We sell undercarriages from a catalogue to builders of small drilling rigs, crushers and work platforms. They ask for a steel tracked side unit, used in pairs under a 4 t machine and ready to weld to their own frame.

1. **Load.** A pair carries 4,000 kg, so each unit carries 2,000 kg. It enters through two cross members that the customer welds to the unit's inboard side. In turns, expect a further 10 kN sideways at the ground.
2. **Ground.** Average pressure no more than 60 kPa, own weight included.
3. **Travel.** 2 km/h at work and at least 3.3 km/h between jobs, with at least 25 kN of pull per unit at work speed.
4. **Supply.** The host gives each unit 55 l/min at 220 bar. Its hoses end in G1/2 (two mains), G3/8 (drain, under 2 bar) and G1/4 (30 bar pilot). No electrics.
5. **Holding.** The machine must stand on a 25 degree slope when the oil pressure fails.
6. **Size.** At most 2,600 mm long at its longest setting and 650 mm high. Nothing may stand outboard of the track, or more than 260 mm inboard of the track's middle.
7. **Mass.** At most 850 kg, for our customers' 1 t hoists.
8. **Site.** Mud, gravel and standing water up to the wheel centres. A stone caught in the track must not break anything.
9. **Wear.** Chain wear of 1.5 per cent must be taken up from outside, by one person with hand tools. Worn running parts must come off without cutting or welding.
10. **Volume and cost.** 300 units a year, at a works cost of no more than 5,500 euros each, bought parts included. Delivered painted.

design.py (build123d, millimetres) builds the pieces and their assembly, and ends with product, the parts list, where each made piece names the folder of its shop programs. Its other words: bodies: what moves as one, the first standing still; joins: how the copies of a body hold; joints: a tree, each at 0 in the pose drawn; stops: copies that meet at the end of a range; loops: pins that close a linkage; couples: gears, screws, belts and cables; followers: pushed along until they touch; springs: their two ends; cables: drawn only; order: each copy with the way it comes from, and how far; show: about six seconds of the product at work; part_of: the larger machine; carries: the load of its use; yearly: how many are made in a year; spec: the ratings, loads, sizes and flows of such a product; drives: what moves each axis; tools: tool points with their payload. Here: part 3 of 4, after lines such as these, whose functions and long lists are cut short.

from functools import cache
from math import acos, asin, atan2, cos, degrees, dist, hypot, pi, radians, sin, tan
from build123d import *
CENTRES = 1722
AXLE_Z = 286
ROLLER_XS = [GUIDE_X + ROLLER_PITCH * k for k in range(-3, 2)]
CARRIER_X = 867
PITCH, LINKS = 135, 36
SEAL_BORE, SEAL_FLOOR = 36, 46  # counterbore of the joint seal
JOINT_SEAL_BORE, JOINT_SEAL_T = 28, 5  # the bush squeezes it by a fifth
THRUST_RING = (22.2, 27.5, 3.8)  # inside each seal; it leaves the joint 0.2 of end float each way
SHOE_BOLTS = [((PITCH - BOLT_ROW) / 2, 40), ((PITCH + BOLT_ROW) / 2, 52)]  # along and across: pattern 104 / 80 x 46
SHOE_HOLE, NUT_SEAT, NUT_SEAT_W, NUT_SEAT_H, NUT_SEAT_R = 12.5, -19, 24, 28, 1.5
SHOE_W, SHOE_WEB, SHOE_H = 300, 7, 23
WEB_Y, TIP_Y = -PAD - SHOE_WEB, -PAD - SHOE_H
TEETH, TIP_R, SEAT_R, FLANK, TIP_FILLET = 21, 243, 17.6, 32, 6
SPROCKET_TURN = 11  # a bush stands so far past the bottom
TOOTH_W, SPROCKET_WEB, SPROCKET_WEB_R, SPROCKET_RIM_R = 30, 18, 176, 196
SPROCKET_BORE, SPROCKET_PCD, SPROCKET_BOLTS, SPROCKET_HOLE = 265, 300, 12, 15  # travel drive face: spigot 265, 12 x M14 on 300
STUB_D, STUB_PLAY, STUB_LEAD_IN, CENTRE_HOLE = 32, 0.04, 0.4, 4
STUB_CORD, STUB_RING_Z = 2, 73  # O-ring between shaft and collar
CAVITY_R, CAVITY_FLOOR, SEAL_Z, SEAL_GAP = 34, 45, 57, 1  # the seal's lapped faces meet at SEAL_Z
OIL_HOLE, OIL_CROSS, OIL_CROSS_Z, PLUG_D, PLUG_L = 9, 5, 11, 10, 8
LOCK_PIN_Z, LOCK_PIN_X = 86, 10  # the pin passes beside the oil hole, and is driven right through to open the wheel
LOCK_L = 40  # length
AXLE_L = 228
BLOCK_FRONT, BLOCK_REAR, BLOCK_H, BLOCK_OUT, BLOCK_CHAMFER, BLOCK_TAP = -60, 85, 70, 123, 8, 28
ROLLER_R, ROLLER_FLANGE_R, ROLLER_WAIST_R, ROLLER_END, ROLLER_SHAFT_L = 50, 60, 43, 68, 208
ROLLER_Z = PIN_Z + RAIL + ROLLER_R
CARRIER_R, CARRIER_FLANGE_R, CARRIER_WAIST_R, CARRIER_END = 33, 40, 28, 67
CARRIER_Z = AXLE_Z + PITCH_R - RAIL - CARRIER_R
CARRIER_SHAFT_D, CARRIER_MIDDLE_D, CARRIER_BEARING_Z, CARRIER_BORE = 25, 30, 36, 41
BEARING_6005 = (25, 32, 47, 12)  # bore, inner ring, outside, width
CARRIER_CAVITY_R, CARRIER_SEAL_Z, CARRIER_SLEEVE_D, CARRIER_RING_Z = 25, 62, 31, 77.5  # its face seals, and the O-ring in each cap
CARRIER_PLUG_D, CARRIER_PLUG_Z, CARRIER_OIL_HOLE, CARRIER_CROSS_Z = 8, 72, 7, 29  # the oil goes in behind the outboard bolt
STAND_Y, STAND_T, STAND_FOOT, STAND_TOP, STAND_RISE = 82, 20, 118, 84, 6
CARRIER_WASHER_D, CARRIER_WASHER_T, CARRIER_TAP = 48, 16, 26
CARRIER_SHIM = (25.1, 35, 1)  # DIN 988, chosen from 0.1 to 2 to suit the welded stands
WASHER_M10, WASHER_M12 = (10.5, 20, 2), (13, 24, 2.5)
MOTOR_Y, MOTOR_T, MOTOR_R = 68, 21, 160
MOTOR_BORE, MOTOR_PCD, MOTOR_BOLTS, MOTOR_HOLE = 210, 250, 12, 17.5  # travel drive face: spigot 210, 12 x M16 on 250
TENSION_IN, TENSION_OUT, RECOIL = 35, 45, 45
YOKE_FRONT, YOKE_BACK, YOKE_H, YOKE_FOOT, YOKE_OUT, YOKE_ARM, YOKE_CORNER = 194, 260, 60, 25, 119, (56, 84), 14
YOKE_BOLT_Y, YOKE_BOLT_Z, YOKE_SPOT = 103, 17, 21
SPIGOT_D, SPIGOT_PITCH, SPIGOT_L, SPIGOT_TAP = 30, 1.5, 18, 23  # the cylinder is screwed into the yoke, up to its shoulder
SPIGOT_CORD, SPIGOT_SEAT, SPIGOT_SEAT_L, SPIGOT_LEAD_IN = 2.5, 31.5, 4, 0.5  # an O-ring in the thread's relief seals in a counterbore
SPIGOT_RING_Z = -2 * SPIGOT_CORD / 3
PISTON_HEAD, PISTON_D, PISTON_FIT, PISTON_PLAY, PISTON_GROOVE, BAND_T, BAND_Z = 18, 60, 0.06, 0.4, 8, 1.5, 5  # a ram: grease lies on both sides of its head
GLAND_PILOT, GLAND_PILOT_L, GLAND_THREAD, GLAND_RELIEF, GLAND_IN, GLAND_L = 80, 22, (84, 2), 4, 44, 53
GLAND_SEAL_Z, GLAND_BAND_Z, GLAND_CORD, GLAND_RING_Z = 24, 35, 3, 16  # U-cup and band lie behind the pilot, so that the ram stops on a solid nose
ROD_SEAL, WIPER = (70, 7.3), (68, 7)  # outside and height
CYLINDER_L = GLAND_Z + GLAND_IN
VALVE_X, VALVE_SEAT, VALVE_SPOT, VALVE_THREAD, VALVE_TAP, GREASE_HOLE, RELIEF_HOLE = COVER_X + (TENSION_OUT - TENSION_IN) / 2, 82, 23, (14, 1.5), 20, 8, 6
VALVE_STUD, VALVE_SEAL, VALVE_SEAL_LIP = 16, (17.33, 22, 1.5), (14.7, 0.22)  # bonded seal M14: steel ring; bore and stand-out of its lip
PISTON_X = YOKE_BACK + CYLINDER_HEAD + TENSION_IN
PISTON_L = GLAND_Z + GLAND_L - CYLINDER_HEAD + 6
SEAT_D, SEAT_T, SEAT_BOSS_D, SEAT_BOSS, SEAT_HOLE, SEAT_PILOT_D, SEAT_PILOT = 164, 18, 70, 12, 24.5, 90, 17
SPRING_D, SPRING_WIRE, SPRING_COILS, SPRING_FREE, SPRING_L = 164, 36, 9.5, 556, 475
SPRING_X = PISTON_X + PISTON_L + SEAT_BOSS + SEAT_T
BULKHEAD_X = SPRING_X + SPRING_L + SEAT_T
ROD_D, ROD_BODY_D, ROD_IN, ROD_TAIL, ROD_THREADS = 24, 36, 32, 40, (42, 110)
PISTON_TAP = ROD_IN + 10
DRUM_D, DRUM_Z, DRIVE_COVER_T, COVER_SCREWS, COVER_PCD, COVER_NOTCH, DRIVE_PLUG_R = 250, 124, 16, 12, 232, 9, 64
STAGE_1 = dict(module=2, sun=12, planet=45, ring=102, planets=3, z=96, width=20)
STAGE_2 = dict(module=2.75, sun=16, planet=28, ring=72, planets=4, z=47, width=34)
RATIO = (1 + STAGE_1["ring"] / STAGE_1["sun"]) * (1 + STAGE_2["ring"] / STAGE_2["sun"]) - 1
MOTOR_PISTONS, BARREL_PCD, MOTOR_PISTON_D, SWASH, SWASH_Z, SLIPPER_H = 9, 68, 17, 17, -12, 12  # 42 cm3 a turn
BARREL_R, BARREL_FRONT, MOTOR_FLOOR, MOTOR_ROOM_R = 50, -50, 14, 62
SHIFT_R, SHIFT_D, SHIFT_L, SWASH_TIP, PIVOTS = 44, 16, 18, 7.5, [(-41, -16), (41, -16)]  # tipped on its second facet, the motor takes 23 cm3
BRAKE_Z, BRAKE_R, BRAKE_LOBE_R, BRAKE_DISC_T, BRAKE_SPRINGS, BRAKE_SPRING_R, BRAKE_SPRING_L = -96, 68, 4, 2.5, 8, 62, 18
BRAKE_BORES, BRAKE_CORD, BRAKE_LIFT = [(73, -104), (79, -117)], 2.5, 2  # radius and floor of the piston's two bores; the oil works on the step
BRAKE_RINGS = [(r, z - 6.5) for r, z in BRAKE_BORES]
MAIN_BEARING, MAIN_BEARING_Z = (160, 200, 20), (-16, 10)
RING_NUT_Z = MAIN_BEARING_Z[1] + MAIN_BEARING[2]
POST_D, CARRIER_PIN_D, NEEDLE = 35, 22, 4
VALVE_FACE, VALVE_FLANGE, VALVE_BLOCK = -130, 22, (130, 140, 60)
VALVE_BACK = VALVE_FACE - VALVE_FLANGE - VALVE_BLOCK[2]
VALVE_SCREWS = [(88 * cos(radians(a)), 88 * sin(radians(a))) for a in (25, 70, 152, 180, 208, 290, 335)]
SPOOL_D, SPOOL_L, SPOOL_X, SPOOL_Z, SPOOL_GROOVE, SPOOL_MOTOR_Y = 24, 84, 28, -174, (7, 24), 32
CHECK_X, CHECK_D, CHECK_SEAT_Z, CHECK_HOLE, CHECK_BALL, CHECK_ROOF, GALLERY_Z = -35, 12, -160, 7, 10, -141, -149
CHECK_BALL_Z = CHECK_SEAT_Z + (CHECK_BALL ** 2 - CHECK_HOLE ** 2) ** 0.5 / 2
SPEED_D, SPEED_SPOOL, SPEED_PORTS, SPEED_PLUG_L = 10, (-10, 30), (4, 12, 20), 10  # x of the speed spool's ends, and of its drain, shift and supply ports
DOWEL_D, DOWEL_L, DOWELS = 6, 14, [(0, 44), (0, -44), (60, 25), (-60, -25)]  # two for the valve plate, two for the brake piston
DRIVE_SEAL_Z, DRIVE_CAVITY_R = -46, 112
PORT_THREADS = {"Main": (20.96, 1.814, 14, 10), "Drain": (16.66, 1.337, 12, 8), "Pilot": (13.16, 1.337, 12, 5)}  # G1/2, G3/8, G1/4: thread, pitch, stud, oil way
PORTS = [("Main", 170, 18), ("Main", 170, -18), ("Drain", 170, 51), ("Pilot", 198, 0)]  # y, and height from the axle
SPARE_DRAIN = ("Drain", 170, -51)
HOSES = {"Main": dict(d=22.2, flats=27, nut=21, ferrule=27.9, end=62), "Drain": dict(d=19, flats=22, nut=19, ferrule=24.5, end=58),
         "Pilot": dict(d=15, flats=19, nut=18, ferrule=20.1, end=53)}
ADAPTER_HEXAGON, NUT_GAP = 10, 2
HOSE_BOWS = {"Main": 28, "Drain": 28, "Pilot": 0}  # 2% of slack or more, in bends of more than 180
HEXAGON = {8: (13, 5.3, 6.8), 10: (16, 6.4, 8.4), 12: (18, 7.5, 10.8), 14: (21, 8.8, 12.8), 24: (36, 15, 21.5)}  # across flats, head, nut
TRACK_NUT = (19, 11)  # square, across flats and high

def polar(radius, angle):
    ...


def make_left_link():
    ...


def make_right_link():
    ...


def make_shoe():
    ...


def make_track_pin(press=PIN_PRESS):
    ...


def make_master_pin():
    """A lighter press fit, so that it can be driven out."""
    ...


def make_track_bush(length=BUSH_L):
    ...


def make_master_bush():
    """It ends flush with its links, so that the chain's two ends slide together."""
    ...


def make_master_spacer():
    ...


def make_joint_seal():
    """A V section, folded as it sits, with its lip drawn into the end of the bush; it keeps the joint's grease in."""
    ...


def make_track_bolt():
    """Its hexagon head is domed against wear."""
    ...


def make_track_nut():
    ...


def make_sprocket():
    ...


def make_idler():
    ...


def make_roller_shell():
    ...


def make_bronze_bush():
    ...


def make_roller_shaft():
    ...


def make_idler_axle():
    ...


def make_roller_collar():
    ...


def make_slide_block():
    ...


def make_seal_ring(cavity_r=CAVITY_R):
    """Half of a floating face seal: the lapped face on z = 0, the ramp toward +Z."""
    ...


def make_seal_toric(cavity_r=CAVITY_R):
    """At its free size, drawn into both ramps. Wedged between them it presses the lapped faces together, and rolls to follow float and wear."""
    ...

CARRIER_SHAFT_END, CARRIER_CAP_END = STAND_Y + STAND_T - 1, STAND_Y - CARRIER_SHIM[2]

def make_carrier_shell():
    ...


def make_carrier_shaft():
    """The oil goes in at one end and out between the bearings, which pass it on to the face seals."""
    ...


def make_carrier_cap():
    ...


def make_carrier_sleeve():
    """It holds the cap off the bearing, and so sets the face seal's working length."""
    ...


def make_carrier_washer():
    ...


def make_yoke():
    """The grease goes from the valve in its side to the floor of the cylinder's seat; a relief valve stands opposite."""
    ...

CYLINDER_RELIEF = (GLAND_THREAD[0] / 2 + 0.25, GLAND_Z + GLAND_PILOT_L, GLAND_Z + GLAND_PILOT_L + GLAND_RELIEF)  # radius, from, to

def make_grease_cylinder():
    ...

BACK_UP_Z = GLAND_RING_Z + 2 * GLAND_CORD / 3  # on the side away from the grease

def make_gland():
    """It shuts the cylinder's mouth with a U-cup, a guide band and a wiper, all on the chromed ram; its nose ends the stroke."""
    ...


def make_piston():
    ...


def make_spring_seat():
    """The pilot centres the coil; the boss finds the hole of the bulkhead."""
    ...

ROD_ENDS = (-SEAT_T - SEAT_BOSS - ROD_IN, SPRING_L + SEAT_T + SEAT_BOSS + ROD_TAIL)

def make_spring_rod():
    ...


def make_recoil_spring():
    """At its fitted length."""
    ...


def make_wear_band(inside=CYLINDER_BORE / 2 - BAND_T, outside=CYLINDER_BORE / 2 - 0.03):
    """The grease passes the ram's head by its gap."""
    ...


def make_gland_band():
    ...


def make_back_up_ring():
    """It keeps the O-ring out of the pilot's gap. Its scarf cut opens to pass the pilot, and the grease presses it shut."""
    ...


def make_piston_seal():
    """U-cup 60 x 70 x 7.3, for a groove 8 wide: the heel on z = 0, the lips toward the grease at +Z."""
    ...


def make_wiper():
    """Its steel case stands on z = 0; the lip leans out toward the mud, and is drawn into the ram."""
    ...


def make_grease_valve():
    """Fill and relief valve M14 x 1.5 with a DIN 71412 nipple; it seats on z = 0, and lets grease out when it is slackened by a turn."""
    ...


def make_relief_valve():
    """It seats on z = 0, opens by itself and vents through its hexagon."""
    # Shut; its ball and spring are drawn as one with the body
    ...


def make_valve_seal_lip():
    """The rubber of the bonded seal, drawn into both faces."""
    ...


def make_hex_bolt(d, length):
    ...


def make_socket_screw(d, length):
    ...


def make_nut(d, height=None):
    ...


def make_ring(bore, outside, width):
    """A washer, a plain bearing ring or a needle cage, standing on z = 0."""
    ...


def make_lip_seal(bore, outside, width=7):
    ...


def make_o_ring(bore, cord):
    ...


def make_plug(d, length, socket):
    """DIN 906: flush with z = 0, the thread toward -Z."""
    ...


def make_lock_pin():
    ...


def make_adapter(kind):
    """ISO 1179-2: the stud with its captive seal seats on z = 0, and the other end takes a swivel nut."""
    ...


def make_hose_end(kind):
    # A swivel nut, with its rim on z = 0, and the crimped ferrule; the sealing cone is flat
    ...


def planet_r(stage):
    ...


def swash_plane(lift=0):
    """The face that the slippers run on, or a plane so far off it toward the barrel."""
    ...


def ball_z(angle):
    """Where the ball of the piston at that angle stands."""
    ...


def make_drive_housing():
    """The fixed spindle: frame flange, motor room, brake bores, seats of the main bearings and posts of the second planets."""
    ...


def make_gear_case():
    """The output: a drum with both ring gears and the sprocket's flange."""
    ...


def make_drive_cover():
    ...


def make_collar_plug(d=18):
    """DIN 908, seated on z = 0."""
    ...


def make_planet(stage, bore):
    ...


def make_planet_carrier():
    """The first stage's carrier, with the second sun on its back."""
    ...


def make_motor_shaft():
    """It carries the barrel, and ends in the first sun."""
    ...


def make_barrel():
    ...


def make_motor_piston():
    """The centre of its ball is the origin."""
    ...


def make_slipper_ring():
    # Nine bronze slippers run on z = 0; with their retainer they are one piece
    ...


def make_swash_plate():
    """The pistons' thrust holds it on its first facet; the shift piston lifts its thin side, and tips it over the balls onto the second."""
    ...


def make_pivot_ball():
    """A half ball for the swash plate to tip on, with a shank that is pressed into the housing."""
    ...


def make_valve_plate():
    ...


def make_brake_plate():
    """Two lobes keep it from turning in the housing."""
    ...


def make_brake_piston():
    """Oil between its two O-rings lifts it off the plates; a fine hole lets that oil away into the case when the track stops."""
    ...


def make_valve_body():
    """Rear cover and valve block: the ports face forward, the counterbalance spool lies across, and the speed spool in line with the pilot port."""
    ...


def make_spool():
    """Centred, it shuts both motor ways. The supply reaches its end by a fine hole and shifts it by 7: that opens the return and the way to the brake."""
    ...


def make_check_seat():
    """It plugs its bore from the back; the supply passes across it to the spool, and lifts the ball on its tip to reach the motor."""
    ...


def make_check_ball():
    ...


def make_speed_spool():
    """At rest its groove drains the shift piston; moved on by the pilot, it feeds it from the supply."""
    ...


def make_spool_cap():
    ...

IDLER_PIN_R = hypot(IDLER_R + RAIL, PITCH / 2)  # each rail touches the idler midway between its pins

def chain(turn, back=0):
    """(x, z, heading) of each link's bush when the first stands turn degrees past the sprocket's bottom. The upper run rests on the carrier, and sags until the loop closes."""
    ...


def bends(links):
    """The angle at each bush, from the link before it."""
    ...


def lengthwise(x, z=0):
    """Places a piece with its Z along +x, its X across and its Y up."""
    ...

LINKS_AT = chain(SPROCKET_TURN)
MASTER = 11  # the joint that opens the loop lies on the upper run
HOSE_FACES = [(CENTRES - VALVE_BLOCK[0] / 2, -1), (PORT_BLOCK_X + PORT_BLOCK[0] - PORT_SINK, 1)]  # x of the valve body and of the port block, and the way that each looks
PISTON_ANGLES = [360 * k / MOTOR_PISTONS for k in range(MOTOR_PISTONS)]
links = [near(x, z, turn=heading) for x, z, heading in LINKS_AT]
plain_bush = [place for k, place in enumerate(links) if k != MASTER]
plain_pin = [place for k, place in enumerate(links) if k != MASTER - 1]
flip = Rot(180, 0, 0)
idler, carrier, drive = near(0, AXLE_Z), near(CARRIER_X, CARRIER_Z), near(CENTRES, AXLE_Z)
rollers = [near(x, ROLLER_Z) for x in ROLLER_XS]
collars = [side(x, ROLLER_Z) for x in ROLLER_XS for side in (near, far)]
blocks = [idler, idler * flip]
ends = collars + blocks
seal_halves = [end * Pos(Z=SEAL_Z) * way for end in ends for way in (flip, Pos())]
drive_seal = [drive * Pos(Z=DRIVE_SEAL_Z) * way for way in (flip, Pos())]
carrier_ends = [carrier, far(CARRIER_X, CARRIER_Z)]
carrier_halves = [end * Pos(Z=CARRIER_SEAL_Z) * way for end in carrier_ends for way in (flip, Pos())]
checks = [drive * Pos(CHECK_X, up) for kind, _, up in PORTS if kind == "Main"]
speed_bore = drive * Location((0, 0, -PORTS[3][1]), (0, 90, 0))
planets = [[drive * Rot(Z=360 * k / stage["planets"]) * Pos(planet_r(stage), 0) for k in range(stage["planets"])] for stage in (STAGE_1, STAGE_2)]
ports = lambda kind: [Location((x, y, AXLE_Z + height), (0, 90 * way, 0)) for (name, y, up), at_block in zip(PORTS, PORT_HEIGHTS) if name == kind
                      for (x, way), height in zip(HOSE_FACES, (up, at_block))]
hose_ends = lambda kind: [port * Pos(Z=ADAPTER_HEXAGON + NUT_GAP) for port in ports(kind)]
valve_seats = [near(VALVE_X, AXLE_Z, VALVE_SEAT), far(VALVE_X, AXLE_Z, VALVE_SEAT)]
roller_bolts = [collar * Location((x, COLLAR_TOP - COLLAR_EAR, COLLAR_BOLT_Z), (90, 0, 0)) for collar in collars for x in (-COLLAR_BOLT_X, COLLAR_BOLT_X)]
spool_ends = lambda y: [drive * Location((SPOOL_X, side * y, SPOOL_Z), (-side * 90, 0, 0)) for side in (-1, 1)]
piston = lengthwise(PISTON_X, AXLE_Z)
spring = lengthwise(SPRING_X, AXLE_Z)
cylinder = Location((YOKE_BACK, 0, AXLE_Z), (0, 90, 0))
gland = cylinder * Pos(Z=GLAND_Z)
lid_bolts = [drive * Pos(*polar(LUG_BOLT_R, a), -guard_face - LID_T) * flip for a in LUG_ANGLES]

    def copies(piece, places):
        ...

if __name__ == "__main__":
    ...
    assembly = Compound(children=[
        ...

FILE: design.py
        *copies(make_ring(*WASHER_M10), lid_bolts),  # Lid washer
        *copies(make_hex_bolt(10, 16), [place * Pos(Z=WASHER_M10[2]) for place in lid_bolts]),  # Lid bolt

        *copies(make_roller_shell(), rollers),  # Roller shell
        *copies(make_roller_shaft(), rollers),  # Roller shaft
        *copies(make_roller_collar(), collars),  # Roller collar
        *copies(make_hex_bolt(12, 35), roller_bolts),  # Roller bolt
        *copies(make_bronze_bush(), ends),  # Bronze bush
        *copies(make_seal_ring(), seal_halves),  # Seal ring
        *copies(make_seal_toric(), seal_halves),  # Seal toric
        *copies(make_lock_pin(), [end * Location((LOCK_PIN_X, -LOCK_L / 2, LOCK_PIN_Z), (90, 0, 0)) for end in ends]),  # Lock pin
        *copies(make_o_ring(STUB_D - 0.5, STUB_CORD), [end * Pos(Z=STUB_RING_Z) for end in ends]),  # Collar O-ring
        *copies(make_plug(PLUG_D, PLUG_L, 5), [roller * Pos(Z=ROLLER_SHAFT_L / 2) for roller in rollers] + [idler * Pos(Z=AXLE_L / 2)]),  # Oil plug

        idler * make_idler(),  # Idler-1
        idler * make_idler_axle(),  # Idler axle-1
        *copies(make_slide_block(), blocks),  # Slide block
        Pos(Z=AXLE_Z) * make_yoke(),  # Yoke-1
        *copies(make_socket_screw(12, 45), [lengthwise(BLOCK_REAR + YOKE_FOOT, AXLE_Z) * Pos(y * YOKE_BOLT_Y, z * YOKE_BOLT_Z) for y in (-1, 1) for z in (-1, 1)]),  # Yoke screw
        cylinder * make_grease_cylinder(),  # Grease cylinder-1
        *copies(make_ring(*VALVE_SEAL), valve_seats),  # Valve seal ring
        *copies(make_valve_seal_lip(), valve_seats),  # Valve seal lip
        valve_seats[0] * Pos(Z=VALVE_SEAL[2]) * make_grease_valve(),  # Grease valve-1
        valve_seats[1] * Pos(Z=VALVE_SEAL[2]) * make_relief_valve(),  # Relief valve-1
        cylinder * Pos(Z=SPIGOT_RING_Z) * make_o_ring(27, SPIGOT_CORD),  # Spigot O-ring-1

        gland * make_gland(),  # Gland-1
        gland * Pos(Z=GLAND_RING_Z) * make_o_ring(75, GLAND_CORD),  # Gland O-ring-1
        gland * Pos(Z=BACK_UP_Z) * make_back_up_ring(),  # Gland back-up ring-1
        gland * Pos(Z=GLAND_SEAL_Z + PISTON_GROOVE) * flip * make_piston_seal(),  # Piston seal-1
        gland * Pos(Z=GLAND_BAND_Z) * make_gland_band(),  # Gland band-1
        gland * Pos(Z=GLAND_L - WIPER[1]) * make_wiper(),  # Wiper-1
        piston * make_piston(),  # Piston-1
        piston * Pos(Z=BAND_Z) * make_wear_band(),  # Wear band-1
        *copies(make_spring_seat(), [spring, spring * Pos(Z=SPRING_L) * flip]),  # Spring seat
        spring * make_spring_rod(),  # Spring rod-1
        spring * make_recoil_spring(),  # Recoil spring-1
        spring * Pos(Z=SPRING_L + SEAT_T + SEAT_BOSS) * make_nut(24),  # Spring nut-1
        spring * Pos(Z=SPRING_L + SEAT_T + SEAT_BOSS + HEXAGON[24][2]) * make_nut(24, 12),  # Lock nut-1

        carrier * make_carrier_shell(),  # Carrier shell-1
        carrier * make_carrier_shaft(),  # Carrier shaft-1
        *copies(make_ring(*BEARING_6005[:2], BEARING_6005[3]), [end * Pos(Z=CARRIER_BEARING_Z) for end in carrier_ends]),  # Carrier inner ring
        *copies(make_ring(BEARING_6005[1] + 0.2, *BEARING_6005[2:]), [end * Pos(Z=CARRIER_BEARING_Z) for end in carrier_ends]),  # Carrier outer ring
        *copies(make_seal_ring(CARRIER_CAVITY_R), carrier_halves),  # Carrier seal
        *copies(make_seal_toric(CARRIER_CAVITY_R), carrier_halves),  # Carrier toric
        *copies(make_carrier_sleeve(), carrier_ends),  # Carrier sleeve
        *copies(make_o_ring(CARRIER_SHAFT_D - 0.5, STUB_CORD), [end * Pos(Z=CARRIER_RING_Z) for end in carrier_ends]),  # Carrier O-ring
        carrier * Pos(Z=CARRIER_PLUG_Z) * make_plug(CARRIER_PLUG_D, PLUG_L, 4),  # Carrier plug-1
        *copies(make_carrier_cap(), carrier_ends),  # Carrier cap
        *copies(make_ring(*CARRIER_SHIM), [end * Pos(Z=CARRIER_CAP_END) for end in carrier_ends]),  # Carrier shim
        *copies(make_carrier_washer(), [end * Pos(Z=STAND_Y + STAND_T) for end in carrier_ends]),  # Carrier washer
        *copies(make_ring(*WASHER_M12), [end * Pos(Z=STAND_Y + STAND_T + CARRIER_WASHER_T) for end in carrier_ends]),  # Carrier bolt washer
        *copies(make_hex_bolt(12, 35), [end * Pos(Z=STAND_Y + STAND_T + CARRIER_WASHER_T + WASHER_M12[2]) for end in carrier_ends]),  # Carrier bolt

        drive * make_sprocket(),  # Sprocket-1
        *copies(make_hex_bolt(14, 35), [drive * place for place in Pos(Z=SPROCKET_WEB / 2) * PolarLocations(SPROCKET_PCD / 2, SPROCKET_BOLTS)]),  # Sprocket bolt
        *copies(make_socket_screw(16, 40), [drive * place * flip for place in Pos(Z=-MOTOR_Y - MOTOR_T) * PolarLocations(MOTOR_PCD / 2, MOTOR_BOLTS, 180 / MOTOR_BOLTS)]),  # Drive screw
        drive * make_drive_housing(),  # Drive housing-1
        drive * make_gear_case(),  # Gear case-1
        drive * make_drive_cover(),  # Drive cover-1
        *copies(make_socket_screw(8, 20), [drive * place for place in Pos(Z=DRUM_Z + DRIVE_COVER_T - COVER_NOTCH) * PolarLocations(COVER_PCD / 2, COVER_SCREWS)]),  # Drive cover screw
        *copies(make_collar_plug(), [drive * Pos(0, y, DRUM_Z + DRIVE_COVER_T - 5) for y in (-DRIVE_PLUG_R, 0, DRIVE_PLUG_R)]),  # Drive plug
        *copies(make_ring(MAIN_BEARING[0], 180, MAIN_BEARING[2]), [drive * Pos(Z=z) for z in MAIN_BEARING_Z]),  # Main inner ring
        *copies(make_ring(180.2, *MAIN_BEARING[1:]), [drive * Pos(Z=z) for z in MAIN_BEARING_Z]),  # Main outer ring
        drive * Pos(Z=RING_NUT_Z) * make_ring(MAIN_BEARING[0], 179, 13),  # Ring nut-1
        drive_seal[0] * make_seal_ring(DRIVE_CAVITY_R),  # Fixed seal ring-1
        drive_seal[1] * make_seal_ring(DRIVE_CAVITY_R),  # Turning seal ring-1
        *copies(make_seal_toric(DRIVE_CAVITY_R), drive_seal),  # Drive seal toric
        *copies(make_planet(STAGE_1, CARRIER_PIN_D + 2 * NEEDLE + 0.1), planets[0]),  # First planet
        *copies(make_ring(CARRIER_PIN_D, CARRIER_PIN_D + 2 * NEEDLE, STAGE_1["width"]), [place * Pos(Z=STAGE_1["z"]) for place in planets[0]]),  # First needle cage
        *copies(make_ring(CARRIER_PIN_D, CARRIER_PIN_D + 16, 2), [place * Pos(Z=STAGE_1["z"] + STAGE_1["width"] + 0.3) for place in planets[0]]),  # First thrust ring
        drive * make_planet_carrier(),  # Planet carrier-1
        *copies(make_planet(STAGE_2, POST_D + 2 * NEEDLE + 0.1), planets[1]),  # Second planet
        *copies(make_ring(POST_D, POST_D + 2 * NEEDLE, STAGE_2["width"]), [place * Pos(Z=STAGE_2["z"]) for place in planets[1]]),  # Second needle cage
        *copies(make_ring(POST_D, POST_D + 16, 2), [place * Pos(Z=STAGE_2["z"] + STAGE_2["width"] + 0.3) for place in planets[1]]),  # Second thrust ring
        drive * make_motor_shaft(),  # Motor shaft-1
        drive * Pos(Z=16) * make_ring(30.06, 62, 16),  # Front motor bearing-1
        drive * Pos(Z=VALVE_FACE - 16) * make_ring(20.06, 47, 14),  # Rear motor bearing-1
        drive * Pos(Z=41) * flip * make_lip_seal(30, 47),  # Motor seal-1
        drive * make_barrel(),  # Barrel-1
        *copies(make_motor_piston(), [drive * Pos(*polar(BARREL_PCD / 2, a), ball_z(a)) for a in PISTON_ANGLES]),  # Motor piston
        drive * swash_plane().location * make_slipper_ring(),  # Slipper ring-1
        drive * make_swash_plate(),  # Swash plate-1
        *copies(make_pivot_ball(), [drive * Pos(x, y, MOTOR_FLOOR) for x, y in PIVOTS]),  # Pivot ball
        drive * Pos(0, SHIFT_R, MOTOR_FLOOR) * make_ring(0, SHIFT_D - 0.05, SHIFT_L),  # Shift piston-1
        drive * make_valve_plate(),  # Valve plate-1
        *copies(make_brake_plate(), [drive * Pos(Z=BRAKE_Z - k * BRAKE_DISC_T) for k in (1, 3)]),  # Brake plate
        drive * Pos(Z=BRAKE_Z - 2 * BRAKE_DISC_T) * make_ring(2 * BARREL_R, 2 * BRAKE_R - 4, BRAKE_DISC_T),  # Brake disc-1
        drive * make_brake_piston(),  # Brake piston-1
        drive * Pos(Z=BRAKE_RINGS[0][1]) * make_o_ring(2 * BRAKE_RINGS[0][0] - 4, BRAKE_CORD),  # Small brake seal-1
        drive * Pos(Z=BRAKE_RINGS[1][1]) * make_o_ring(2 * BRAKE_RINGS[1][0] - 4, BRAKE_CORD),  # Large brake seal-1
        *copies(make_ring(5, 10, BRAKE_SPRING_L), [drive * place for place in Pos(Z=VALVE_FACE) * PolarLocations(BRAKE_SPRING_R, BRAKE_SPRINGS)]),  # Brake spring
        drive * make_valve_body(),  # Valve body-1
        *copies(make_socket_screw(10, 30), [drive * Pos(x, y, VALVE_FACE - VALVE_FLANGE + 10) * flip for x, y in VALVE_SCREWS]),  # Valve screw
        drive * Location((SPOOL_X, 0, SPOOL_Z), (90, 0, 0)) * make_spool(),  # Spool-1
        *copies(make_ring(14, 20, VALVE_BLOCK[1] / 2 - 12 - SPOOL_L / 2), spool_ends(SPOOL_L / 2)),  # Spool spring
        *copies(make_check_seat(), checks),  # Check seat
        *copies(make_check_ball(), [check * Pos(Z=CHECK_BALL_Z) for check in checks]),  # Check ball
        *copies(make_ring(6, 8, CHECK_ROOF - CHECK_BALL_Z - 4), [check * Pos(Z=CHECK_BALL_Z + 4) for check in checks]),  # Check spring
        speed_bore * make_speed_spool(),  # Speed spool-1
        speed_bore * Pos(Z=SPEED_SPOOL[1]) * make_ring(6, 9, VALVE_BLOCK[0] / 2 - SPEED_PLUG_L - SPEED_SPOOL[1]),  # Speed spring-1
        speed_bore * Pos(Z=VALVE_BLOCK[0] / 2) * make_plug(SPEED_D, SPEED_PLUG_L, 5),  # Speed plug-1
        *copies(make_ring(0, DOWEL_D, DOWEL_L), [drive * Pos(x, y, VALVE_FACE + 5 - DOWEL_L) for x, y in DOWELS]),  # Drive dowel
        *copies(make_spool_cap(), spool_ends(VALVE_BLOCK[1] / 2)),  # Spool cap
        Location((CENTRES - VALVE_BLOCK[0] / 2, SPARE_DRAIN[1], AXLE_Z + SPARE_DRAIN[2]), (0, -90, 0)) * make_collar_plug(PORT_THREADS["Drain"][0]),  # Drain plug-1
        *copies(make_adapter("Main"), ports("Main")),  # Main adapter
        *copies(make_adapter("Drain"), ports("Drain")),  # Drain adapter
        *copies(make_adapter("Pilot"), ports("Pilot")),  # Pilot adapter
        *copies(make_hose_end("Main"), hose_ends("Main")),  # Main hose end
        *copies(make_hose_end("Drain"), hose_ends("Drain")),  # Drain hose end
        *copies(make_hose_end("Pilot"), hose_ends("Pilot")),  # Pilot hose end

        *copies(make_shoe(), links),  # Shoe
        *copies(make_left_link(), links),  # Left link
        *copies(make_right_link(), links),  # Right link
        *copies(make_track_bush(), plain_bush),  # Track bush
        *copies(make_track_pin(), [place * Pos(PITCH, 0) for place in plain_pin]),  # Track pin
        *copies(make_joint_seal(), [place * Pos(PITCH, 0) * way for place in plain_pin for way in (Pos(), flip)]),  # Joint seal
        *copies(make_ring(*THRUST_RING), [place * Pos(PITCH, 0) * way * Pos(Z=SEAL_FLOOR - THRUST_RING[2]) for place in plain_pin for way in (Pos(), flip)]),  # Joint thrust ring
        links[MASTER] * make_master_bush(),  # Master bush-1
        links[MASTER] * make_master_pin(),  # Master pin-1
        *copies(make_master_spacer(), [links[MASTER] * way for way in (Pos(), flip)]),  # Master spacer
        *copies(make_track_bolt(), [place * Location((x, WEB_Y, side * z), (90, 0, 0)) for place in links for x, z in SHOE_BOLTS for side in (1, -1)]),  # Track bolt
        *copies(make_track_nut(), [place * Location((x, NUT_SEAT, side * z), (-90, 0, 0)) for place in links for x, z in SHOE_BOLTS for side in (1, -1)]),  # Track nut
    ])


# ======== The product ========
def each(name, *numbers):
    """Names of copies: each("Rib", 3) is all three, each("Rib", 2, 3) the second and the third."""
    first, last = numbers if len(numbers) == 2 else (1, numbers[0])
    return [f"{name}-{k}" for k in range(first, last + 1)]


def made(material, *names, finish="black paint", **more):
    return {name: {"folder": name.lower().replace(" ", "_"), "material": material, "finish": finish, **more} for name in names}


def thread(d, pitch, start, end, male=False):
    return {"male": male, "d": d, "pitch": pitch, "from": list(start), "to": list(end)}


def tapped(d, pitch, spots, z0, z1):
    return [thread(d, pitch, (x, y, z0), (x, y, z1)) for x, y in spots]


def of_drive(grams, material="alloy steel 42CrMo4", finish="steel", **more):
    return {"bought": "hydraulic travel drive: 42 cm3 two-speed axial piston motor, 220 bar, spring brake, planetary gearbox 51:1", "material": material,
            "finish": finish, "grams": grams, **more}


def link_copies(k):
    """What moves with link k: its bush, and at its other end the pin with the seals."""
    bush = "Master bush-1" if k == MASTER else f"Track bush-{k + (k < MASTER)}"
    n = k + (k < MASTER - 1)
    pin, seals = ("Master pin-1", each("Master spacer", 2)) if k == MASTER - 1 else (f"Track pin-{n}", each("Joint seal", 2 * n - 1, 2 * n))
    rings = [] if k == MASTER - 1 else each("Joint thrust ring", 2 * n - 1, 2 * n)
    return dict(shoe=[f"Shoe-{k + 1}"], links=[f"Left link-{k + 1}", f"Right link-{k + 1}"], bush=[bush], pin=[pin], seals=seals, rings=rings,
                bolts=each("Track bolt", 4 * k + 1, 4 * k + 4), nuts=each("Track nut", 4 * k + 1, 4 * k + 4))


def wheel_end(n):
    """The copies at end n of a roller (1 to 10) or of the idler (11, 12): those that turn, and those that stand."""
    return [f"Bronze bush-{n}", f"Seal ring-{2 * n - 1}", f"Seal toric-{2 * n - 1}"], [f"Seal ring-{2 * n}", f"Seal toric-{2 * n}", f"Lock pin-{n}", f"Collar O-ring-{n}"]


def hinge(name, on, moves, x, z, **more):
    return {"name": name, "type": "hinge", "on": on, "moves": moves, "at": [x, 0, z], "axis": [0, -1, 0], **more}


def put(copies, way=None, travel=None, **more):
    return {"put": [copies] if isinstance(copies, str) else copies, **({"from": list(way), "travel": travel} if way else {}), **more}


def hose_way(kind, y, up, at_block):
    """From the ferrule at the valve body, through the end plate's window, to the ferrule at the port block."""
    rear, front = (x + way * (ADAPTER_HEXAGON + NUT_GAP + HOSES[kind]["end"]) for x, way in HOSE_FACES)
    slope = 1.5 * (at_block - up) / (rear - front)
    return [["frame", [x, y, AXLE_Z + height], [-1, 0, rise]]
            for x, height, rise in ((rear, up, 0), ((rear + front) / 2, (up + at_block) / 2 - HOSE_BOWS[kind], slope), (front, at_block, 0))]


def running(turn, tension=0, recoil=0):
    """All joints when the sprocket has turned so far: the wheels keep pace with the chain, and each link bends as it comes onto a wheel."""
    run = turn * TEETH / 2 * PITCH / 360
    now = chain(SPROCKET_TURN + turn, recoil - tension)
    move = {"sprocket": turn, "tension": tension, "recoil": recoil, "idler": degrees(run / IDLER_PIN_R), "carrier roller": degrees(run / CARRIER_R)}
    move |= {f"roller {n}": degrees(run / ROLLER_R) for n in range(1, 6)}
    move["chain seat"] = (now[0][2] - LINKS_AT[0][2] - turn + 180) % 360 - 180
    return move | {f"chain joint {k + 1}": a - b for k, (a, b) in enumerate(zip(bends(now), bends(LINKS_AT))) if k}


OUT, IN, UP, DOWN, FRONT, REAR = (0, -1, 0), (0, 1, 0), (0, 0, 1), (0, 0, -1), (-1, 0, 0), (1, 0, 0)
SETS = [link_copies(k) for k in range(LINKS)]
S235, S355, C45, ALLOY = "mild steel S235", "structural steel S355", "steel C45", "alloy steel 42CrMo4"
CASE_STEEL, BORON_STEEL, BRONZE = "case-hardening steel 16MnCr5", "bolt steel 23MnB4", "phosphor bronze"
FITTING = {"material": "free-cutting steel 11SMnPb30", "finish": "zinc steel"}
BONDED_SEAL = "bonded seal M14, 14.7 x 22 x 1.5, nitrile, 400 bar"
FACE_SEAL, CARRIER_FACE_SEAL = (f"floating face seal {size} x 24, lapped chilled iron rings with NBR torics" for size in ("50 x 68", "32 x 50"))

pieces = {
    **made(S355, "Beam"),  # the cold-forming grade S355MC, for its tight bends
    **made(S355, "Bottom plate", "Nose plate", "End plate", "Rib", "Bulkhead", "Guide rail", "Front guard", "Guard rib", "Centre guard", "Gusset", "Carrier stand",
           "Motor plate", "Motor guard", "Lid lug", "Port block", "Slide block", "Spring seat", "Carrier cap", "Carrier washer", "Roller collar",
           "Guard foot", "Front foot", "Drive gusset"),
    **made(S235, "Access cover", "Motor lid"),
    **made(ALLOY, "Left link", "Right link", "Track pin", "Master pin", "Roller shell", "Carrier shell", "Sprocket", "Idler"),
    # The spring on its stop bends the yoke's back with under 200 MPa
    **made(S355, "Yoke", threads=[thread(SPIGOT_D, SPIGOT_PITCH, (YOKE_BACK - SPIGOT_SEAT_L, 0, 0), (YOKE_BACK - SPIGOT_TAP, 0, 0))]),
    **made(BORON_STEEL, "Shoe"),
    **made(CASE_STEEL, "Track bush", "Master bush"),
    **made(C45, "Roller shaft", "Carrier sleeve", "Master spacer", finish="steel"),
    **made(ALLOY, "Idler axle", finish="steel"),  # quenched and tempered to 940 MPa yield, as a 10.9 bolt
    **made(C45, "Carrier shaft"),
    **made(C45, "Grease cylinder", threads=[thread(*GLAND_THREAD, (0, 0, CYLINDER_L), (0, 0, CYLINDER_RELIEF[2])),
                                            thread(SPIGOT_D, SPIGOT_PITCH, (0, 0, -SPIGOT_L), (0, 0, 2 * SPIGOT_RING_Z), True)]),  # 400 N m
    **made(C45, "Gland", threads=[thread(*GLAND_THREAD, (0, 0, GLAND_PILOT_L + 1), (0, 0, GLAND_IN - GLAND_RELIEF), True)]),
    **made(C45, "Piston", finish="chrome", threads=[thread(24, 3, (0, 0, PISTON_L), (0, 0, PISTON_L - PISTON_TAP))]),
    **made(ALLOY, "Spring rod", threads=[thread(24, 3, (0, 0, ROD_ENDS[0]), (0, 0, ROD_ENDS[0] + ROD_THREADS[0]), True),
                                         thread(24, 3, (0, 0, ROD_ENDS[1]), (0, 0, ROD_ENDS[1] - ROD_THREADS[1]), True)]),
    **made(BRONZE, "Bronze bush", finish="bronze"),
    "Recoil spring": {"bought": f"track recoil compression spring {SPRING_WIRE} x {SPRING_D} x {SPRING_FREE}, {SPRING_COILS} active coils, 827 N/mm, "
                                "hot-coiled 60Si2Mn, closed and ground, peened and preset", "material": "spring steel", "finish": "black paint", "grams": 35300},
    "Cover bolt": {"bought": "ISO4017 M8x12", "finish": "black paint"},
    "Lid bolt": {"bought": "ISO4017 M10x16", "finish": "black paint"},
    "Lid washer": {"bought": "ISO7089 M10", "finish": "black paint"},
    "Rail bolt": {"bought": "ISO4017 M12x30", "finish": "black paint"},
    "Roller bolt": {"bought": "ISO4017 M12x35", "finish": "black paint"},
    "Guard bolt": {"bought": "ISO4017 M12x30", "finish": "black paint"},
    "Sprocket bolt": {"bought": "ISO4017 M14x35", "finish": "black paint"},
    "Carrier bolt": {"bought": "ISO4017 M12x35", "finish": "black paint"},  # 80 N m, as it clamps through the bearing's inner ring
    "Carrier bolt washer": {"bought": "ISO7089 M12", "finish": "black paint"},
    "Carrier shim": {"bought": "shim ring DIN 988 25 x 35 x 1", "material": "steel DC01", "finish": "zinc steel", "grams": 3.7},
    "Yoke screw": {"bought": "ISO4762 M12x45", "finish": "black paint"},
    "Drive screw": {"bought": "ISO4762 M16x40", "finish": "black paint"},
    "Spring nut": {"bought": "ISO4032 M24"},
    "Lock nut": {"bought": "ISO4035 M24"},
    "Track bolt": {"bought": "track shoe bolt M12 x 1.25 x 35, class 12.9", "material": ALLOY, "finish": "black paint", "grams": 50,
                   "threads": [thread(12, 1.25, (0, 0, 0), (0, 0, -35), True)]},
    "Track nut": {"bought": "square track nut M12 x 1.25, class 12", "material": ALLOY, "finish": "black paint", "grams": 22,
                  "threads": [thread(12, 1.25, (0, 0, 0), (0, 0, TRACK_NUT[1]))]},
    "Joint seal": {"bought": f"track pin seal {JOINT_SEAL_BORE} x {SEAL_BORE}, V section, {JOINT_SEAL_T} high when free, polyurethane", "material": "TPU",
                   "finish": "black rubber", "grams": 0.9},
    "Joint thrust ring": {"bought": "thrust ring of a track pin seal, 22.2 x 27.5 x 3.8, hardened", "material": "sintered steel", "finish": "steel", "grams": 5.6},
    "Seal ring": {"bought": FACE_SEAL, "material": "cast iron", "finish": "steel", "grams": 58},
    "Seal toric": {"bought": FACE_SEAL, "material": "rubber NBR", "finish": "black rubber", "grams": 5.8},
    "Lock pin": {"bought": "slotted spring pin ISO 8752 6 x 40, heavy duty, 26.04 kN", "material": "spring steel", "finish": "oiled spring steel", "grams": 5.289},
    **{name: {"bought": f"ORING {size}", "material": "rubber NBR"} for name, size in {
        "Collar O-ring": "31.5x2", "Carrier O-ring": "24.5x2", "Spigot O-ring": "27x2.5", "Gland O-ring": "75x3"}.items()},  # 90 Shore A in the tensioner
    "Gland back-up ring": {"bought": "back-up ring 75.2 x 80 x 1.4, PTFE, scarf-cut", "material": "PTFE", "finish": "white plastic", "grams": 1.8, "flexible": True},
    "Carrier plug": {"bought": "taper screw plug DIN906 M8x1, steel, hexagon socket 4", "material": S235, "finish": "blackened steel", "grams": 2.5,
                     "threads": [thread(CARRIER_PLUG_D, 1, (0, 0, 0), (0, 0, -PLUG_L), True)]},
    "Oil plug": {"bought": "taper screw plug DIN906 M10x1, steel, hexagon socket 5", "material": S235, "finish": "blackened steel", "grams": 3.9,
                 "threads": [thread(PLUG_D, 1, (0, 0, 0), (0, 0, -PLUG_L), True)]},
    "Grease valve": {"bought": "track adjuster fill and relief valve M14 x 1.5 with grease nipple, 700 bar", "material": C45, "finish": "zinc steel",
                     "grams": 65, "threads": [thread(*VALVE_THREAD, (0, 0, 0), (0, 0, -VALVE_STUD), True)]},
    "Relief valve": {"bought": "pressure relief valve M14 x 1.5 for grease, set to 385 bar, venting through its hexagon", "material": C45, "finish": "zinc steel",
                     "grams": 58, "threads": [thread(*VALVE_THREAD, (0, 0, 0), (0, 0, -VALVE_STUD), True)]},
    "Valve seal ring": {"bought": BONDED_SEAL, "material": "steel DC01", "finish": "zinc steel", "grams": 1.69},
    "Valve seal lip": {"bought": BONDED_SEAL, "material": "rubber NBR", "finish": "black rubber", "grams": 0.124},
    "Wear band": {"bought": "split guide ring 67 x 70 x 8, bronze-filled PTFE", "material": "PTFE", "finish": "brown plastic", "grams": 7, "flexible": True},
    "Gland band": {"bought": "split guide ring 60 x 63 x 8, bronze-filled PTFE", "material": "PTFE", "finish": "brown plastic", "grams": 6.5, "flexible": True},
    "Piston seal": {"bought": "hydraulic rod seal 60 x 70 x 7.3, polyurethane u-cup, 400 bar", "material": "TPU", "finish": "blue rubber", "grams": 7.2},
    "Wiper": {"bought": "rod wiper 60 x 68 x 7, polyurethane in a steel case", "material": "TPU", "finish": "blue rubber", "grams": 14},
    "Carrier inner ring": {"bought": "BEARING 6005"},
    "Carrier outer ring": {"bought": "BEARING 6005"},
    "Carrier seal": {"bought": CARRIER_FACE_SEAL, "material": "cast iron", "finish": "steel", "grams": 39},
    "Carrier toric": {"bought": CARRIER_FACE_SEAL, "material": "rubber NBR", "finish": "black rubber", "grams": 4.1},
    **{f"{kind} adapter": {"bought": f"straight adapter 2 x {size}, ISO 1179-2 stud with captive seal and 60 degree cone, 400 bar", **FITTING, "grams": grams,
                           "threads": [thread(*PORT_THREADS[kind][:2], (0, 0, z0), (0, 0, z1), True)
                                       for z0, z1 in ((0, -PORT_THREADS[kind][2]), (ADAPTER_HEXAGON, ADAPTER_HEXAGON + NUT_GAP + HOSES[kind]["nut"] / 2))]}
       for kind, size, grams in (("Main", "G 1/2", 98), ("Drain", "G 3/8", 60), ("Pilot", "G 1/4", 44))},
    **{f"{kind} hose end": {"bought": f"crimped end of a hydraulic hose assembly {size}", **FITTING, "grams": grams,
                            "threads": [thread(*PORT_THREADS[kind][:2], (0, 0, 0), (0, 0, HOSES[kind]["nut"] / 2))]}
       for kind, size, grams in (("Main", "DN12, G 1/2 swivel, 275 bar", 164), ("Drain", "DN10, G 3/8 swivel, 330 bar", 113), ("Pilot", "DN6, G 1/4 swivel, 400 bar", 77))},
    "Drive housing": of_drive(22000, "ductile iron", "black paint", threads=[
        *tapped(16, 2, [polar(MOTOR_PCD / 2, 30 * k + 15) for k in range(MOTOR_BOLTS)], -MOTOR_Y, DRIVE_SEAL_Z - SEAL_GAP),
        *tapped(10, 1.5, VALVE_SCREWS, VALVE_FACE, VALVE_FACE + 22),
        thread(MAIN_BEARING[0], 2, (0, 0, STAGE_2["z"] - 2), (0, 0, RING_NUT_Z - 1), True)]),
    "Gear case": of_drive(28000, finish="black paint", threads=[
        *tapped(14, 2, [polar(SPROCKET_PCD / 2, 30 * k) for k in range(SPROCKET_BOLTS)], -SPROCKET_WEB / 2, -SPROCKET_WEB / 2 - 18),
        *tapped(8, 1.25, [polar(COVER_PCD / 2, 30 * k) for k in range(COVER_SCREWS)], DRUM_Z, DRUM_Z - 18)]),
    "Drive cover": of_drive(5400, "ductile iron", "black paint",
                            threads=tapped(18, 1.5, [(0, y) for y in (-DRIVE_PLUG_R, 0, DRIVE_PLUG_R)], DRUM_Z + DRIVE_COVER_T - 5, DRUM_Z)),
    "Valve body": of_drive(11500, "ductile iron", "black paint", threads=[
        *[thread(*PORT_THREADS[kind][:2], (-VALVE_BLOCK[0] / 2, up, -y), (15 - VALVE_BLOCK[0] / 2, up, -y)) for kind, y, up in PORTS + [SPARE_DRAIN]],
        *[thread(SPOOL_D, 1.5, (SPOOL_X, side * VALVE_BLOCK[1] / 2, SPOOL_Z), (SPOOL_X, side * (VALVE_BLOCK[1] / 2 - 15), SPOOL_Z)) for side in (-1, 1)],
        *tapped(CHECK_D, 1.25, [(CHECK_X, up) for _, _, up in PORTS[:2]], VALVE_BACK, VALVE_BACK + 14),
        thread(SPEED_D, 1, (VALVE_BLOCK[0] / 2, 0, -PORTS[3][1]), (VALVE_BLOCK[0] / 2 - SPEED_PLUG_L - 2, 0, -PORTS[3][1]))]),
    "Check seat": of_drive(40, threads=[thread(CHECK_D, 1.25, (0, 0, VALVE_BACK), (0, 0, VALVE_BACK + 12), True)]),
    "Ring nut": of_drive(520, threads=tapped(MAIN_BEARING[0], 2, [(0, 0)], 0, 13)),
    **{name: of_drive(grams, finish="black paint", threads=[thread(d, pitch, (0, 0, 0), (0, 0, -length), True)]) for name, (grams, d, pitch, length) in {
        "Drive cover screw": (13, 8, 1.25, 20), "Drive plug": (30, 18, 1.5, 10), "Valve screw": (30, 10, 1.5, 30), "Spool cap": (110, SPOOL_D, 1.5, 12),
        "Drain plug": (26, *PORT_THREADS["Drain"][:2], 10), "Speed plug": (5, SPEED_D, 1, SPEED_PLUG_L)}.items()},
    **{name: of_drive(grams) for name, grams in {
        "Main inner ring": 700, "Main outer ring": 750, "Fixed seal ring": 190, "Turning seal ring": 190, "First planet": 880, "First needle cage": 40,
        "First thrust ring": 12, "Planet carrier": 1500,
        "Second planet": 840, "Second needle cage": 95, "Second thrust ring": 17, "Motor shaft": 1200, "Front motor bearing": 200, "Rear motor bearing": 105,
        "Barrel": 3100, "Motor piston": 105,
        "Swash plate": 1900, "Pivot ball": 11, "Shift piston": 28, "Brake plate": 115, "Brake piston": 1500, "Brake spring": 5, "Spool": 240,
        "Spool spring": 10, "Drive dowel": 3, "Check ball": 4, "Check spring": 1, "Speed spool": 19, "Speed spring": 3}.items()},
    **{name: of_drive(grams, BRONZE, "bronze") for name, grams in {"Slipper ring": 270, "Valve plate": 290, "Brake disc": 150}.items()},

    **{name: of_drive(grams, "rubber NBR", "black rubber") for name, grams in {
        "Drive seal toric": 20, "Motor seal": 15, "Small brake seal": 2.7, "Large brake seal": 2.9}.items()},
}

drive_bodies = {
    "sprocket": ["Gear case-1", "Drive cover-1", *each("Drive cover screw", COVER_SCREWS), *each("Drive plug", 3), *each("Main outer ring", 2),
                 "Turning seal ring-1", "Drive seal toric-2"],
    "planet carrier": ["Planet carrier-1", *each("First needle cage", 3), *each("First thrust ring", 3)],
    **{f"first planet {n}": [f"First planet-{n}"] for n in (1, 2, 3)},
    **{f"second planet {n}": [f"Second planet-{n}"] for n in (1, 2, 3, 4)},
    "motor": ["Motor shaft-1", "Barrel-1", "Brake disc-1"],
    "slippers": ["Slipper ring-1"],
    **{f"motor piston {n}": [f"Motor piston-{n}"] for n in range(1, MOTOR_PISTONS + 1)},
}
drive_fixed = ["Drive housing-1", *each("Main inner ring", 2), "Ring nut-1", "Fixed seal ring-1", "Drive seal toric-1", *each("Second needle cage", 4),
               *each("Second thrust ring", 4),
               "Front motor bearing-1", "Rear motor bearing-1", "Motor seal-1", "Swash plate-1", *each("Pivot ball", 2), "Shift piston-1", "Valve plate-1",
               *each("Brake plate", 2), "Brake piston-1",
               *each("Brake spring", BRAKE_SPRINGS), "Valve body-1", *each("Valve screw", len(VALVE_SCREWS)), "Spool-1", *each("Spool spring", 2),
               *each("Drive dowel", 4), *each("Spool cap", 2), "Drain plug-1", "Small brake seal-1", "Large brake seal-1",
               *each("Check seat", 2), *each("Check ball", 2), *each("Check spring", 2), "Speed spool-1", "Speed spring-1", "Speed plug-1"]
bodies = {
    "frame": ["Beam-1"],
    **drive_bodies,
    "sprocket": drive_bodies["sprocket"] + ["Sprocket-1", *each("Sprocket bolt", SPROCKET_BOLTS)],
    **{f"roller {n}": [f"Roller shell-{n}", *wheel_end(2 * n - 1)[0], *wheel_end(2 * n)[0]] for n in range(1, 6)},
    "carrier roller": ["Carrier shell-1", *each("Carrier outer ring", 2), *[f"Carrier {part}-{n}" for part in ("seal", "toric") for n in (1, 3)]],
    "piston": ["Piston-1", "Wear band-1", "Spring seat-1", "Spring rod-1", "Spring nut-1", "Lock nut-1"],
    "yoke": ["Yoke-1", *each("Yoke screw", 4), "Grease cylinder-1", "Grease valve-1", "Relief valve-1", *each("Valve seal ring", 2), *each("Valve seal lip", 2), "Spigot O-ring-1",
             "Gland-1", "Gland O-ring-1", "Gland back-up ring-1", "Piston seal-1", "Gland band-1", "Wiper-1",
             *each("Slide block", 2), "Idler axle-1", "Oil plug-6", *wheel_end(11)[1], *wheel_end(12)[1]],
    "idler": ["Idler-1", *wheel_end(11)[0], *wheel_end(12)[0]],
    **{f"link {k + 1}": [copy for copies in SETS[k].values() for copy in copies] for k in range(LINKS)},
}

welds = [  # MAG fillet welds of leg 8; the beads are not drawn
    *[(copy, "Beam-1") for copy in each("Rib", 3) + each("Carrier stand", 2) + ["Bulkhead-1", "Nose plate-1",
            "End plate-1", "Port block-1"]],
    ("Bottom plate-1", "Beam-1"),  # unbroken, along the outside of each wall
    ("Bottom plate-1", "End plate-1"),  # inside, through the last roller's window
    ("Motor plate-1", "End plate-1"), ("Motor guard-1", "Motor plate-1"), ("Motor guard-1", "End plate-1"), *[(lug, "Motor guard-1") for lug in each("Lid lug", 3)],
    *[(gusset, other) for gusset in each("Drive gusset", 2) for other in ("Beam-1", "End plate-1")],
    *[(f"Front guard-{n}", f"Front foot-{n}") for n in (1, 2)],
    *[(f"Guard rib-{k}", other) for k in (1, 2, 3, 4) for other in (f"Front guard-{2 - k % 2}", f"Front foot-{2 - k % 2}")],
    *[pair for k in (1, 2, 3, 4) for guard in [f"Centre guard-{2 - k % 2}"]
      for pair in ((f"Gusset-{k}", guard), (f"Guard foot-{k}", guard), (f"Gusset-{k}", f"Guard foot-{k}"))],
]
wheels = [(f"Roller shell-{n}", f"Roller shaft-{n}", each("Roller collar", 2 * n - 1, 2 * n))
          for n in range(1, 6)] + [("Idler-1", "Idler axle-1", each("Slide block", 2))]
presses = [
    *[(link, part) for parts in SETS for link in parts["links"] for part in parts["bush"] + parts["pin"]],
    *[pair for n, (wheel, shaft, caps) in enumerate(wheels) for end, cap in enumerate(caps, 2 * n + 1)
      for pair in ((f"Bronze bush-{end}", wheel), (f"Lock pin-{end}", cap), (f"Lock pin-{end}", shaft), (f"Seal toric-{2 * end - 1}", wheel),
                   (f"Seal toric-{2 * end}", cap))],
    *[(copy, "Carrier shell-1") for copy in each("Carrier outer ring", 2) + ["Carrier toric-1", "Carrier toric-3"]],
    ("Carrier toric-2", "Carrier cap-1"), ("Carrier toric-4", "Carrier cap-2"),
    ("Wiper-1", "Gland-1"), ("Piston seal-1", "Gland-1"),
    *[(copy, "Drive housing-1") for copy in each("Main inner ring", 2) + each("Second thrust ring", 4) + each("Pivot ball", 2) + ["Front motor bearing-1",
            "Motor seal-1", "Drive seal toric-1"]],
    *[(copy, "Gear case-1") for copy in each("Main outer ring", 2) + ["Drive seal toric-2"]],
    ("Fixed seal ring-1", "Drive seal toric-1"), ("Turning seal ring-1", "Drive seal toric-2"),
    *[(copy, "Planet carrier-1") for copy in each("First thrust ring", 3)],
    *[(copy, "Valve body-1") for copy in each("Drive dowel", 4) + ["Rear motor bearing-1"]],
]

planet_at = lambda stage, n: (CENTRES + polar(planet_r(stage), 360 * (n - 1) / stage["planets"])[0],
                              AXLE_Z + polar(planet_r(stage), 360 * (n - 1) / stage["planets"])[1])
joints = [
    hinge("sprocket", "frame", "sprocket", CENTRES, AXLE_Z),
    *[hinge(f"second planet {n}", "frame", f"second planet {n}", *planet_at(STAGE_2, n)) for n in (1, 2, 3, 4)],
    hinge("planet carrier", "frame", "planet carrier", CENTRES, AXLE_Z),
    *[hinge(f"first planet {n}", "planet carrier", f"first planet {n}", *planet_at(STAGE_1, n)) for n in (1, 2, 3)],
    hinge("motor", "frame", "motor", CENTRES, AXLE_Z),
    {"name": "slippers", "type": "hinge", "on": "frame", "moves": "slippers", "at": [CENTRES, -SWASH_Z + SLIPPER_H / cos(radians(SWASH)), AXLE_Z],
     "axis": [0, -cos(radians(SWASH)), -sin(radians(SWASH))]},
    *[{"name": f"motor piston {n}", "type": "slide", "on": "motor", "moves": f"motor piston {n}",
       "at": [CENTRES + polar(BARREL_PCD / 2, a)[0], -BARREL_FRONT, AXLE_Z + polar(BARREL_PCD / 2, a)[1]], "axis": list(OUT),
       "range": [ball_z(-90) - ball_z(a) - 1, ball_z(90) - ball_z(a) + 1]} for n, a in enumerate(PISTON_ANGLES, 1)],
    *[hinge(f"roller {n}", "frame", f"roller {n}", x, ROLLER_Z) for n, x in enumerate(ROLLER_XS, 1)],
    hinge("carrier roller", "frame", "carrier roller", CARRIER_X, CARRIER_Z),
    {"name": "recoil", "type": "slide", "on": "frame", "moves": "piston", "at": [SPRING_X, 0, AXLE_Z], "axis": list(REAR), "range": [0, RECOIL], "holds_by": "load"},
    # The chain's pull bears on the grease, which the valve shuts in.
    {"name": "tension", "type": "slide", "on": "piston", "moves": "yoke", "at": [PISTON_X, 0, AXLE_Z], "axis": list(FRONT), "range": [-TENSION_IN, TENSION_OUT],
     "holds_by": "load",
     "after": {"recoil": RECOIL}},
    hinge("idler", "yoke", "idler", 0, AXLE_Z),
    # The teeth drive one bush after another
    hinge("chain seat", "sprocket", "link 1", *LINKS_AT[0][:2], limp=True, range=[-40, 2]),
    *[hinge(f"chain joint {k + 1}", f"link {k}", f"link {k + 1}", *LINKS_AT[k][:2], limp=True, range=[-6 - bend, 36 - bend])
      for k, bend in enumerate(bends(LINKS_AT)) if k],
]

CARRIER_RATIO = -STAGE_2["ring"] / STAGE_2["sun"]
FIRST_PLANET_RATIO = (1 - CARRIER_RATIO) * STAGE_1["ring"] / STAGE_1["planet"]
couples = [
    *[{"follows": f"second planet {n}", "drive": "sprocket", "ratio": STAGE_2["ring"] / STAGE_2["planet"], "between": [f"Second planet-{n}", "Gear case-1"],
       "unit": True} for n in (1, 2, 3, 4)],
    {"follows": "planet carrier", "drive": "second planet 1", "ratio": -STAGE_2["planet"] / STAGE_2["sun"], "between": ["Planet carrier-1", "Second planet-1"],
     "unit": True},
    *[{"follows": f"first planet {n}", "drive": "sprocket", "ratio": FIRST_PLANET_RATIO, "between": [f"First planet-{n}", "Gear case-1"], "unit": True}
      for n in (1, 2, 3)],
    {"follows": "motor", "drive": "first planet 1", "ratio": -RATIO / FIRST_PLANET_RATIO, "between": ["Motor shaft-1", "First planet-1"], "unit": True},
    {"follows": "slippers", "drive": "motor", "ratio": 1, "between": ["Slipper ring-1", "Motor piston-1"], "unit": True},
]


def wheel_steps(n):
    """A roller or the idler: bushes and seals go into the wheel, the other seal halves into the collars, and these are slid onto the shaft and pinned."""
    wheel, shaft, caps = wheels[n]
    steps = [put(wheel)]
    for end, way in ((2 * n + 1, OUT), (2 * n + 2, IN)):
        steps += [put(f"Bronze bush-{end}", way, 60), put([f"Seal ring-{2 * end - 1}", f"Seal toric-{2 * end - 1}"], way, 30)]
    steps.append(put(shaft, OUT, 200))
    for end, way, cap in zip((2 * n + 1, 2 * n + 2), (OUT, IN), caps):
        steps += [{"group": f"wheel end {end}", "steps": [put(cap), put(f"Collar O-ring-{end}", [-v for v in way], 40),
                                                          put([f"Seal ring-{2 * end}", f"Seal toric-{2 * end}"], [-v for v in way], 30)]},
                  put(f"@wheel end {end}", way, 80),
                  put(f"Lock pin-{end}", DOWN, 60)]
    return steps + [put(f"Oil plug-{n + 1}", OUT, 30)]


def chain_steps():
    """The chain is pressed together lying open: each pair of links goes onto its bush and onto the pin in the bush before.
    Then the shoes are bolted on, each over the lip of the last."""
    parts = SETS[MASTER - 1]
    steps = [put(parts["bush"]), put(parts["links"][0], OUT, 60), put(parts["links"][1], IN, 60), put(parts["seals"][0], IN, 10), put(parts["seals"][1], OUT, 10)]
    for k in range(MASTER - 2, MASTER - 1 - LINKS, -1):
        parts = SETS[k]
        steps += [put(parts["pin"], OUT, 130), put(parts["rings"][0], OUT, 30), put(parts["rings"][1], IN, 30),
                  put(parts["seals"][0], OUT, 30), put(parts["seals"][1], IN, 30),
                  put(parts["bush"], *((UP, 80) if k % LINKS == MASTER else (OUT, 130))), put(parts["links"][0], OUT, 60), put(parts["links"][1], IN, 60)]
    for k in [*range(2, LINKS), 0, 1]:
        parts, heading = SETS[k], LINKS_AT[k][2]
        away = (sin(radians(heading)), 0, -cos(radians(heading)))
        steps += [put(parts["nuts"][::2], OUT, 40), put(parts["nuts"][1::2], IN, 40), put(parts["shoe"], *((OUT, SHOE_W + 10) if k == 1 else (away, 45))),
                  put(parts["bolts"], away, 45)]
    return steps


def carrier_end_steps(n, way):
    """One end of the carrier roller: sleeve and seal half into the shell, then the cap with the other half."""
    back = [-v for v in way]
    return [put(f"Carrier sleeve-{n}", way, 60), put([f"Carrier seal-{2 * n - 1}", f"Carrier toric-{2 * n - 1}"], way, 60),
            {"group": f"carrier cap {n}", "steps": [put(f"Carrier cap-{n}"), put(f"Carrier O-ring-{n}", back, 30),
                                                    put([f"Carrier seal-{2 * n}", f"Carrier toric-{2 * n}"], back, 30)]},
            put(f"@carrier cap {n}", way, 60), put(f"Carrier shim-{n}", way, 60)]


order = [
    put("Beam-1"), put(each("Rib", 3) + ["Bulkhead-1"], DOWN, 220),
    put("Bottom plate-1", DOWN, 30), put(["Nose plate-1", *each("Carrier stand", 2)], UP, 30), put("Port block-1", IN, 30),
    # The drive's seat is machined in the welded bracket; a jig then holds that seat square to the bottom plate while the bracket is welded on
    {"group": "drive bracket", "steps": [put("End plate-1"), put("Motor plate-1", REAR, 30), put("Motor guard-1", IN, 30), put(each("Lid lug", 3), IN, 30)]},
    put("@drive bracket", REAR, 30), put(each("Drive gusset", 2), IN, 100),
    put(each("Guide rail", 2), FRONT, 260), put(each("Guide rail", 3, 4), FRONT, 260),
    put(each("Rail bolt", 6), OUT, 50), put(each("Rail bolt", 7, 12), IN, 50),
    *[step for n in range(5) for step in ({"group": f"roller {n + 1}", "steps": wheel_steps(n)}, put(f"@roller {n + 1}", DOWN, 180))],
    put(each("Roller bolt", 20), DOWN, 50),
    *[step for n, way in ((1, OUT), (2, IN)) for step in (
        {"group": f"front guard {n}", "steps": [put(f"Front guard-{n}"), put([f"Guard rib-{n}", f"Guard rib-{n + 2}"], way, 30),
                                                put(f"Front foot-{n}", UP, 30)]}, put(f"@front guard {n}", DOWN, 130))],
    *[step for n, way in ((1, OUT), (2, IN)) for step in (
        {"group": f"centre guard {n}", "steps": [put(f"Centre guard-{n}"), put([f"Gusset-{n}", f"Gusset-{n + 2}"], way, 30),
                                                 put([f"Guard foot-{n}", f"Guard foot-{n + 2}"], UP, 30)]}, put(f"@centre guard {n}", DOWN, 130))],
    put(each("Guard bolt", 10), DOWN, 50),
    put(drive_fixed + [copy for copies in drive_bodies.values() for copy in copies], OUT, 380), put(each("Drive screw", MOTOR_BOLTS), IN, 60),
    put("Sprocket-1", OUT, 170), put(each("Sprocket bolt", SPROCKET_BOLTS), OUT, 50),
    *[put([f"{kind} {fitting}-{n}" for kind, last in (("Main", 4), ("Drain", 2), ("Pilot", 2)) for n in range(first, last + 1, 2)], way, 20)
      for fitting in ("adapter", "hose end") for first, way in ((1, FRONT), (2, REAR))],
    {"group": "gland", "steps": [put("Gland-1"), put("Piston seal-1", FRONT, 40), put("Gland band-1", REAR, 40), put("Wiper-1", REAR, 20),
                                 put("Gland back-up ring-1", FRONT, 30), put("Gland O-ring-1", FRONT, 30)]},
    {"group": "ram", "steps": [put("Piston-1"), put("Wear band-1", FRONT, 30), put("@gland", REAR, PISTON_L)]},
    {"group": "cylinder", "steps": [put("Grease cylinder-1"), put("Spigot O-ring-1", FRONT, 20), put("Yoke-1", FRONT, 40)]},
    {"group": "spring pack", "steps": [  # a guarded press shuts the coil to its fitted length while the nuts go on
        put("Spring rod-1"), put("Spring seat-1", FRONT, 90), put("@ram", FRONT, 40), put("Recoil spring-1", REAR, SPRING_L + 100),
        put("Spring seat-2", REAR, 110), put("Spring nut-1", REAR, 50), put("Lock nut-1", REAR, 30), put("@cylinder", FRONT, 130)]},
    {"group": "idler", "steps": wheel_steps(5)},
    {"group": "tensioner", "steps": [put("@spring pack"), put("@idler", FRONT, 200), put(each("Yoke screw", 4), REAR, 50),
                                     put(["Valve seal ring-1", "Valve seal lip-1"], OUT, 10), put("Grease valve-1", OUT, 20),
                                     put(["Valve seal ring-2", "Valve seal lip-2"], IN, 10), put("Relief valve-1", IN, 20)]},
    put("@tensioner", FRONT, BULKHEAD_X + 180),
    {"group": "carrier roller", "steps": [
        put("Carrier shell-1"), put(["Carrier inner ring-2", "Carrier outer ring-2"], IN, 40), put("Carrier shaft-1", OUT, 180),
        put(["Carrier inner ring-1", "Carrier outer ring-1"], OUT, 70),
        *carrier_end_steps(1, OUT), *carrier_end_steps(2, IN)]},
    put("@carrier roller", UP, 40), put("Carrier plug-1", OUT, 50),
    *[put(f"{part}-{n}", way, 50) for part in ("Carrier washer", "Carrier bolt washer", "Carrier bolt") for n, way in ((1, OUT), (2, IN))],
    {"group": "track chain", "steps": chain_steps()}, put("@track chain", in_place="wound"),
    put("Master pin-1", OUT, 140),
    put("Access cover-1", OUT, 20), put(each("Cover bolt", 2), OUT, 30),
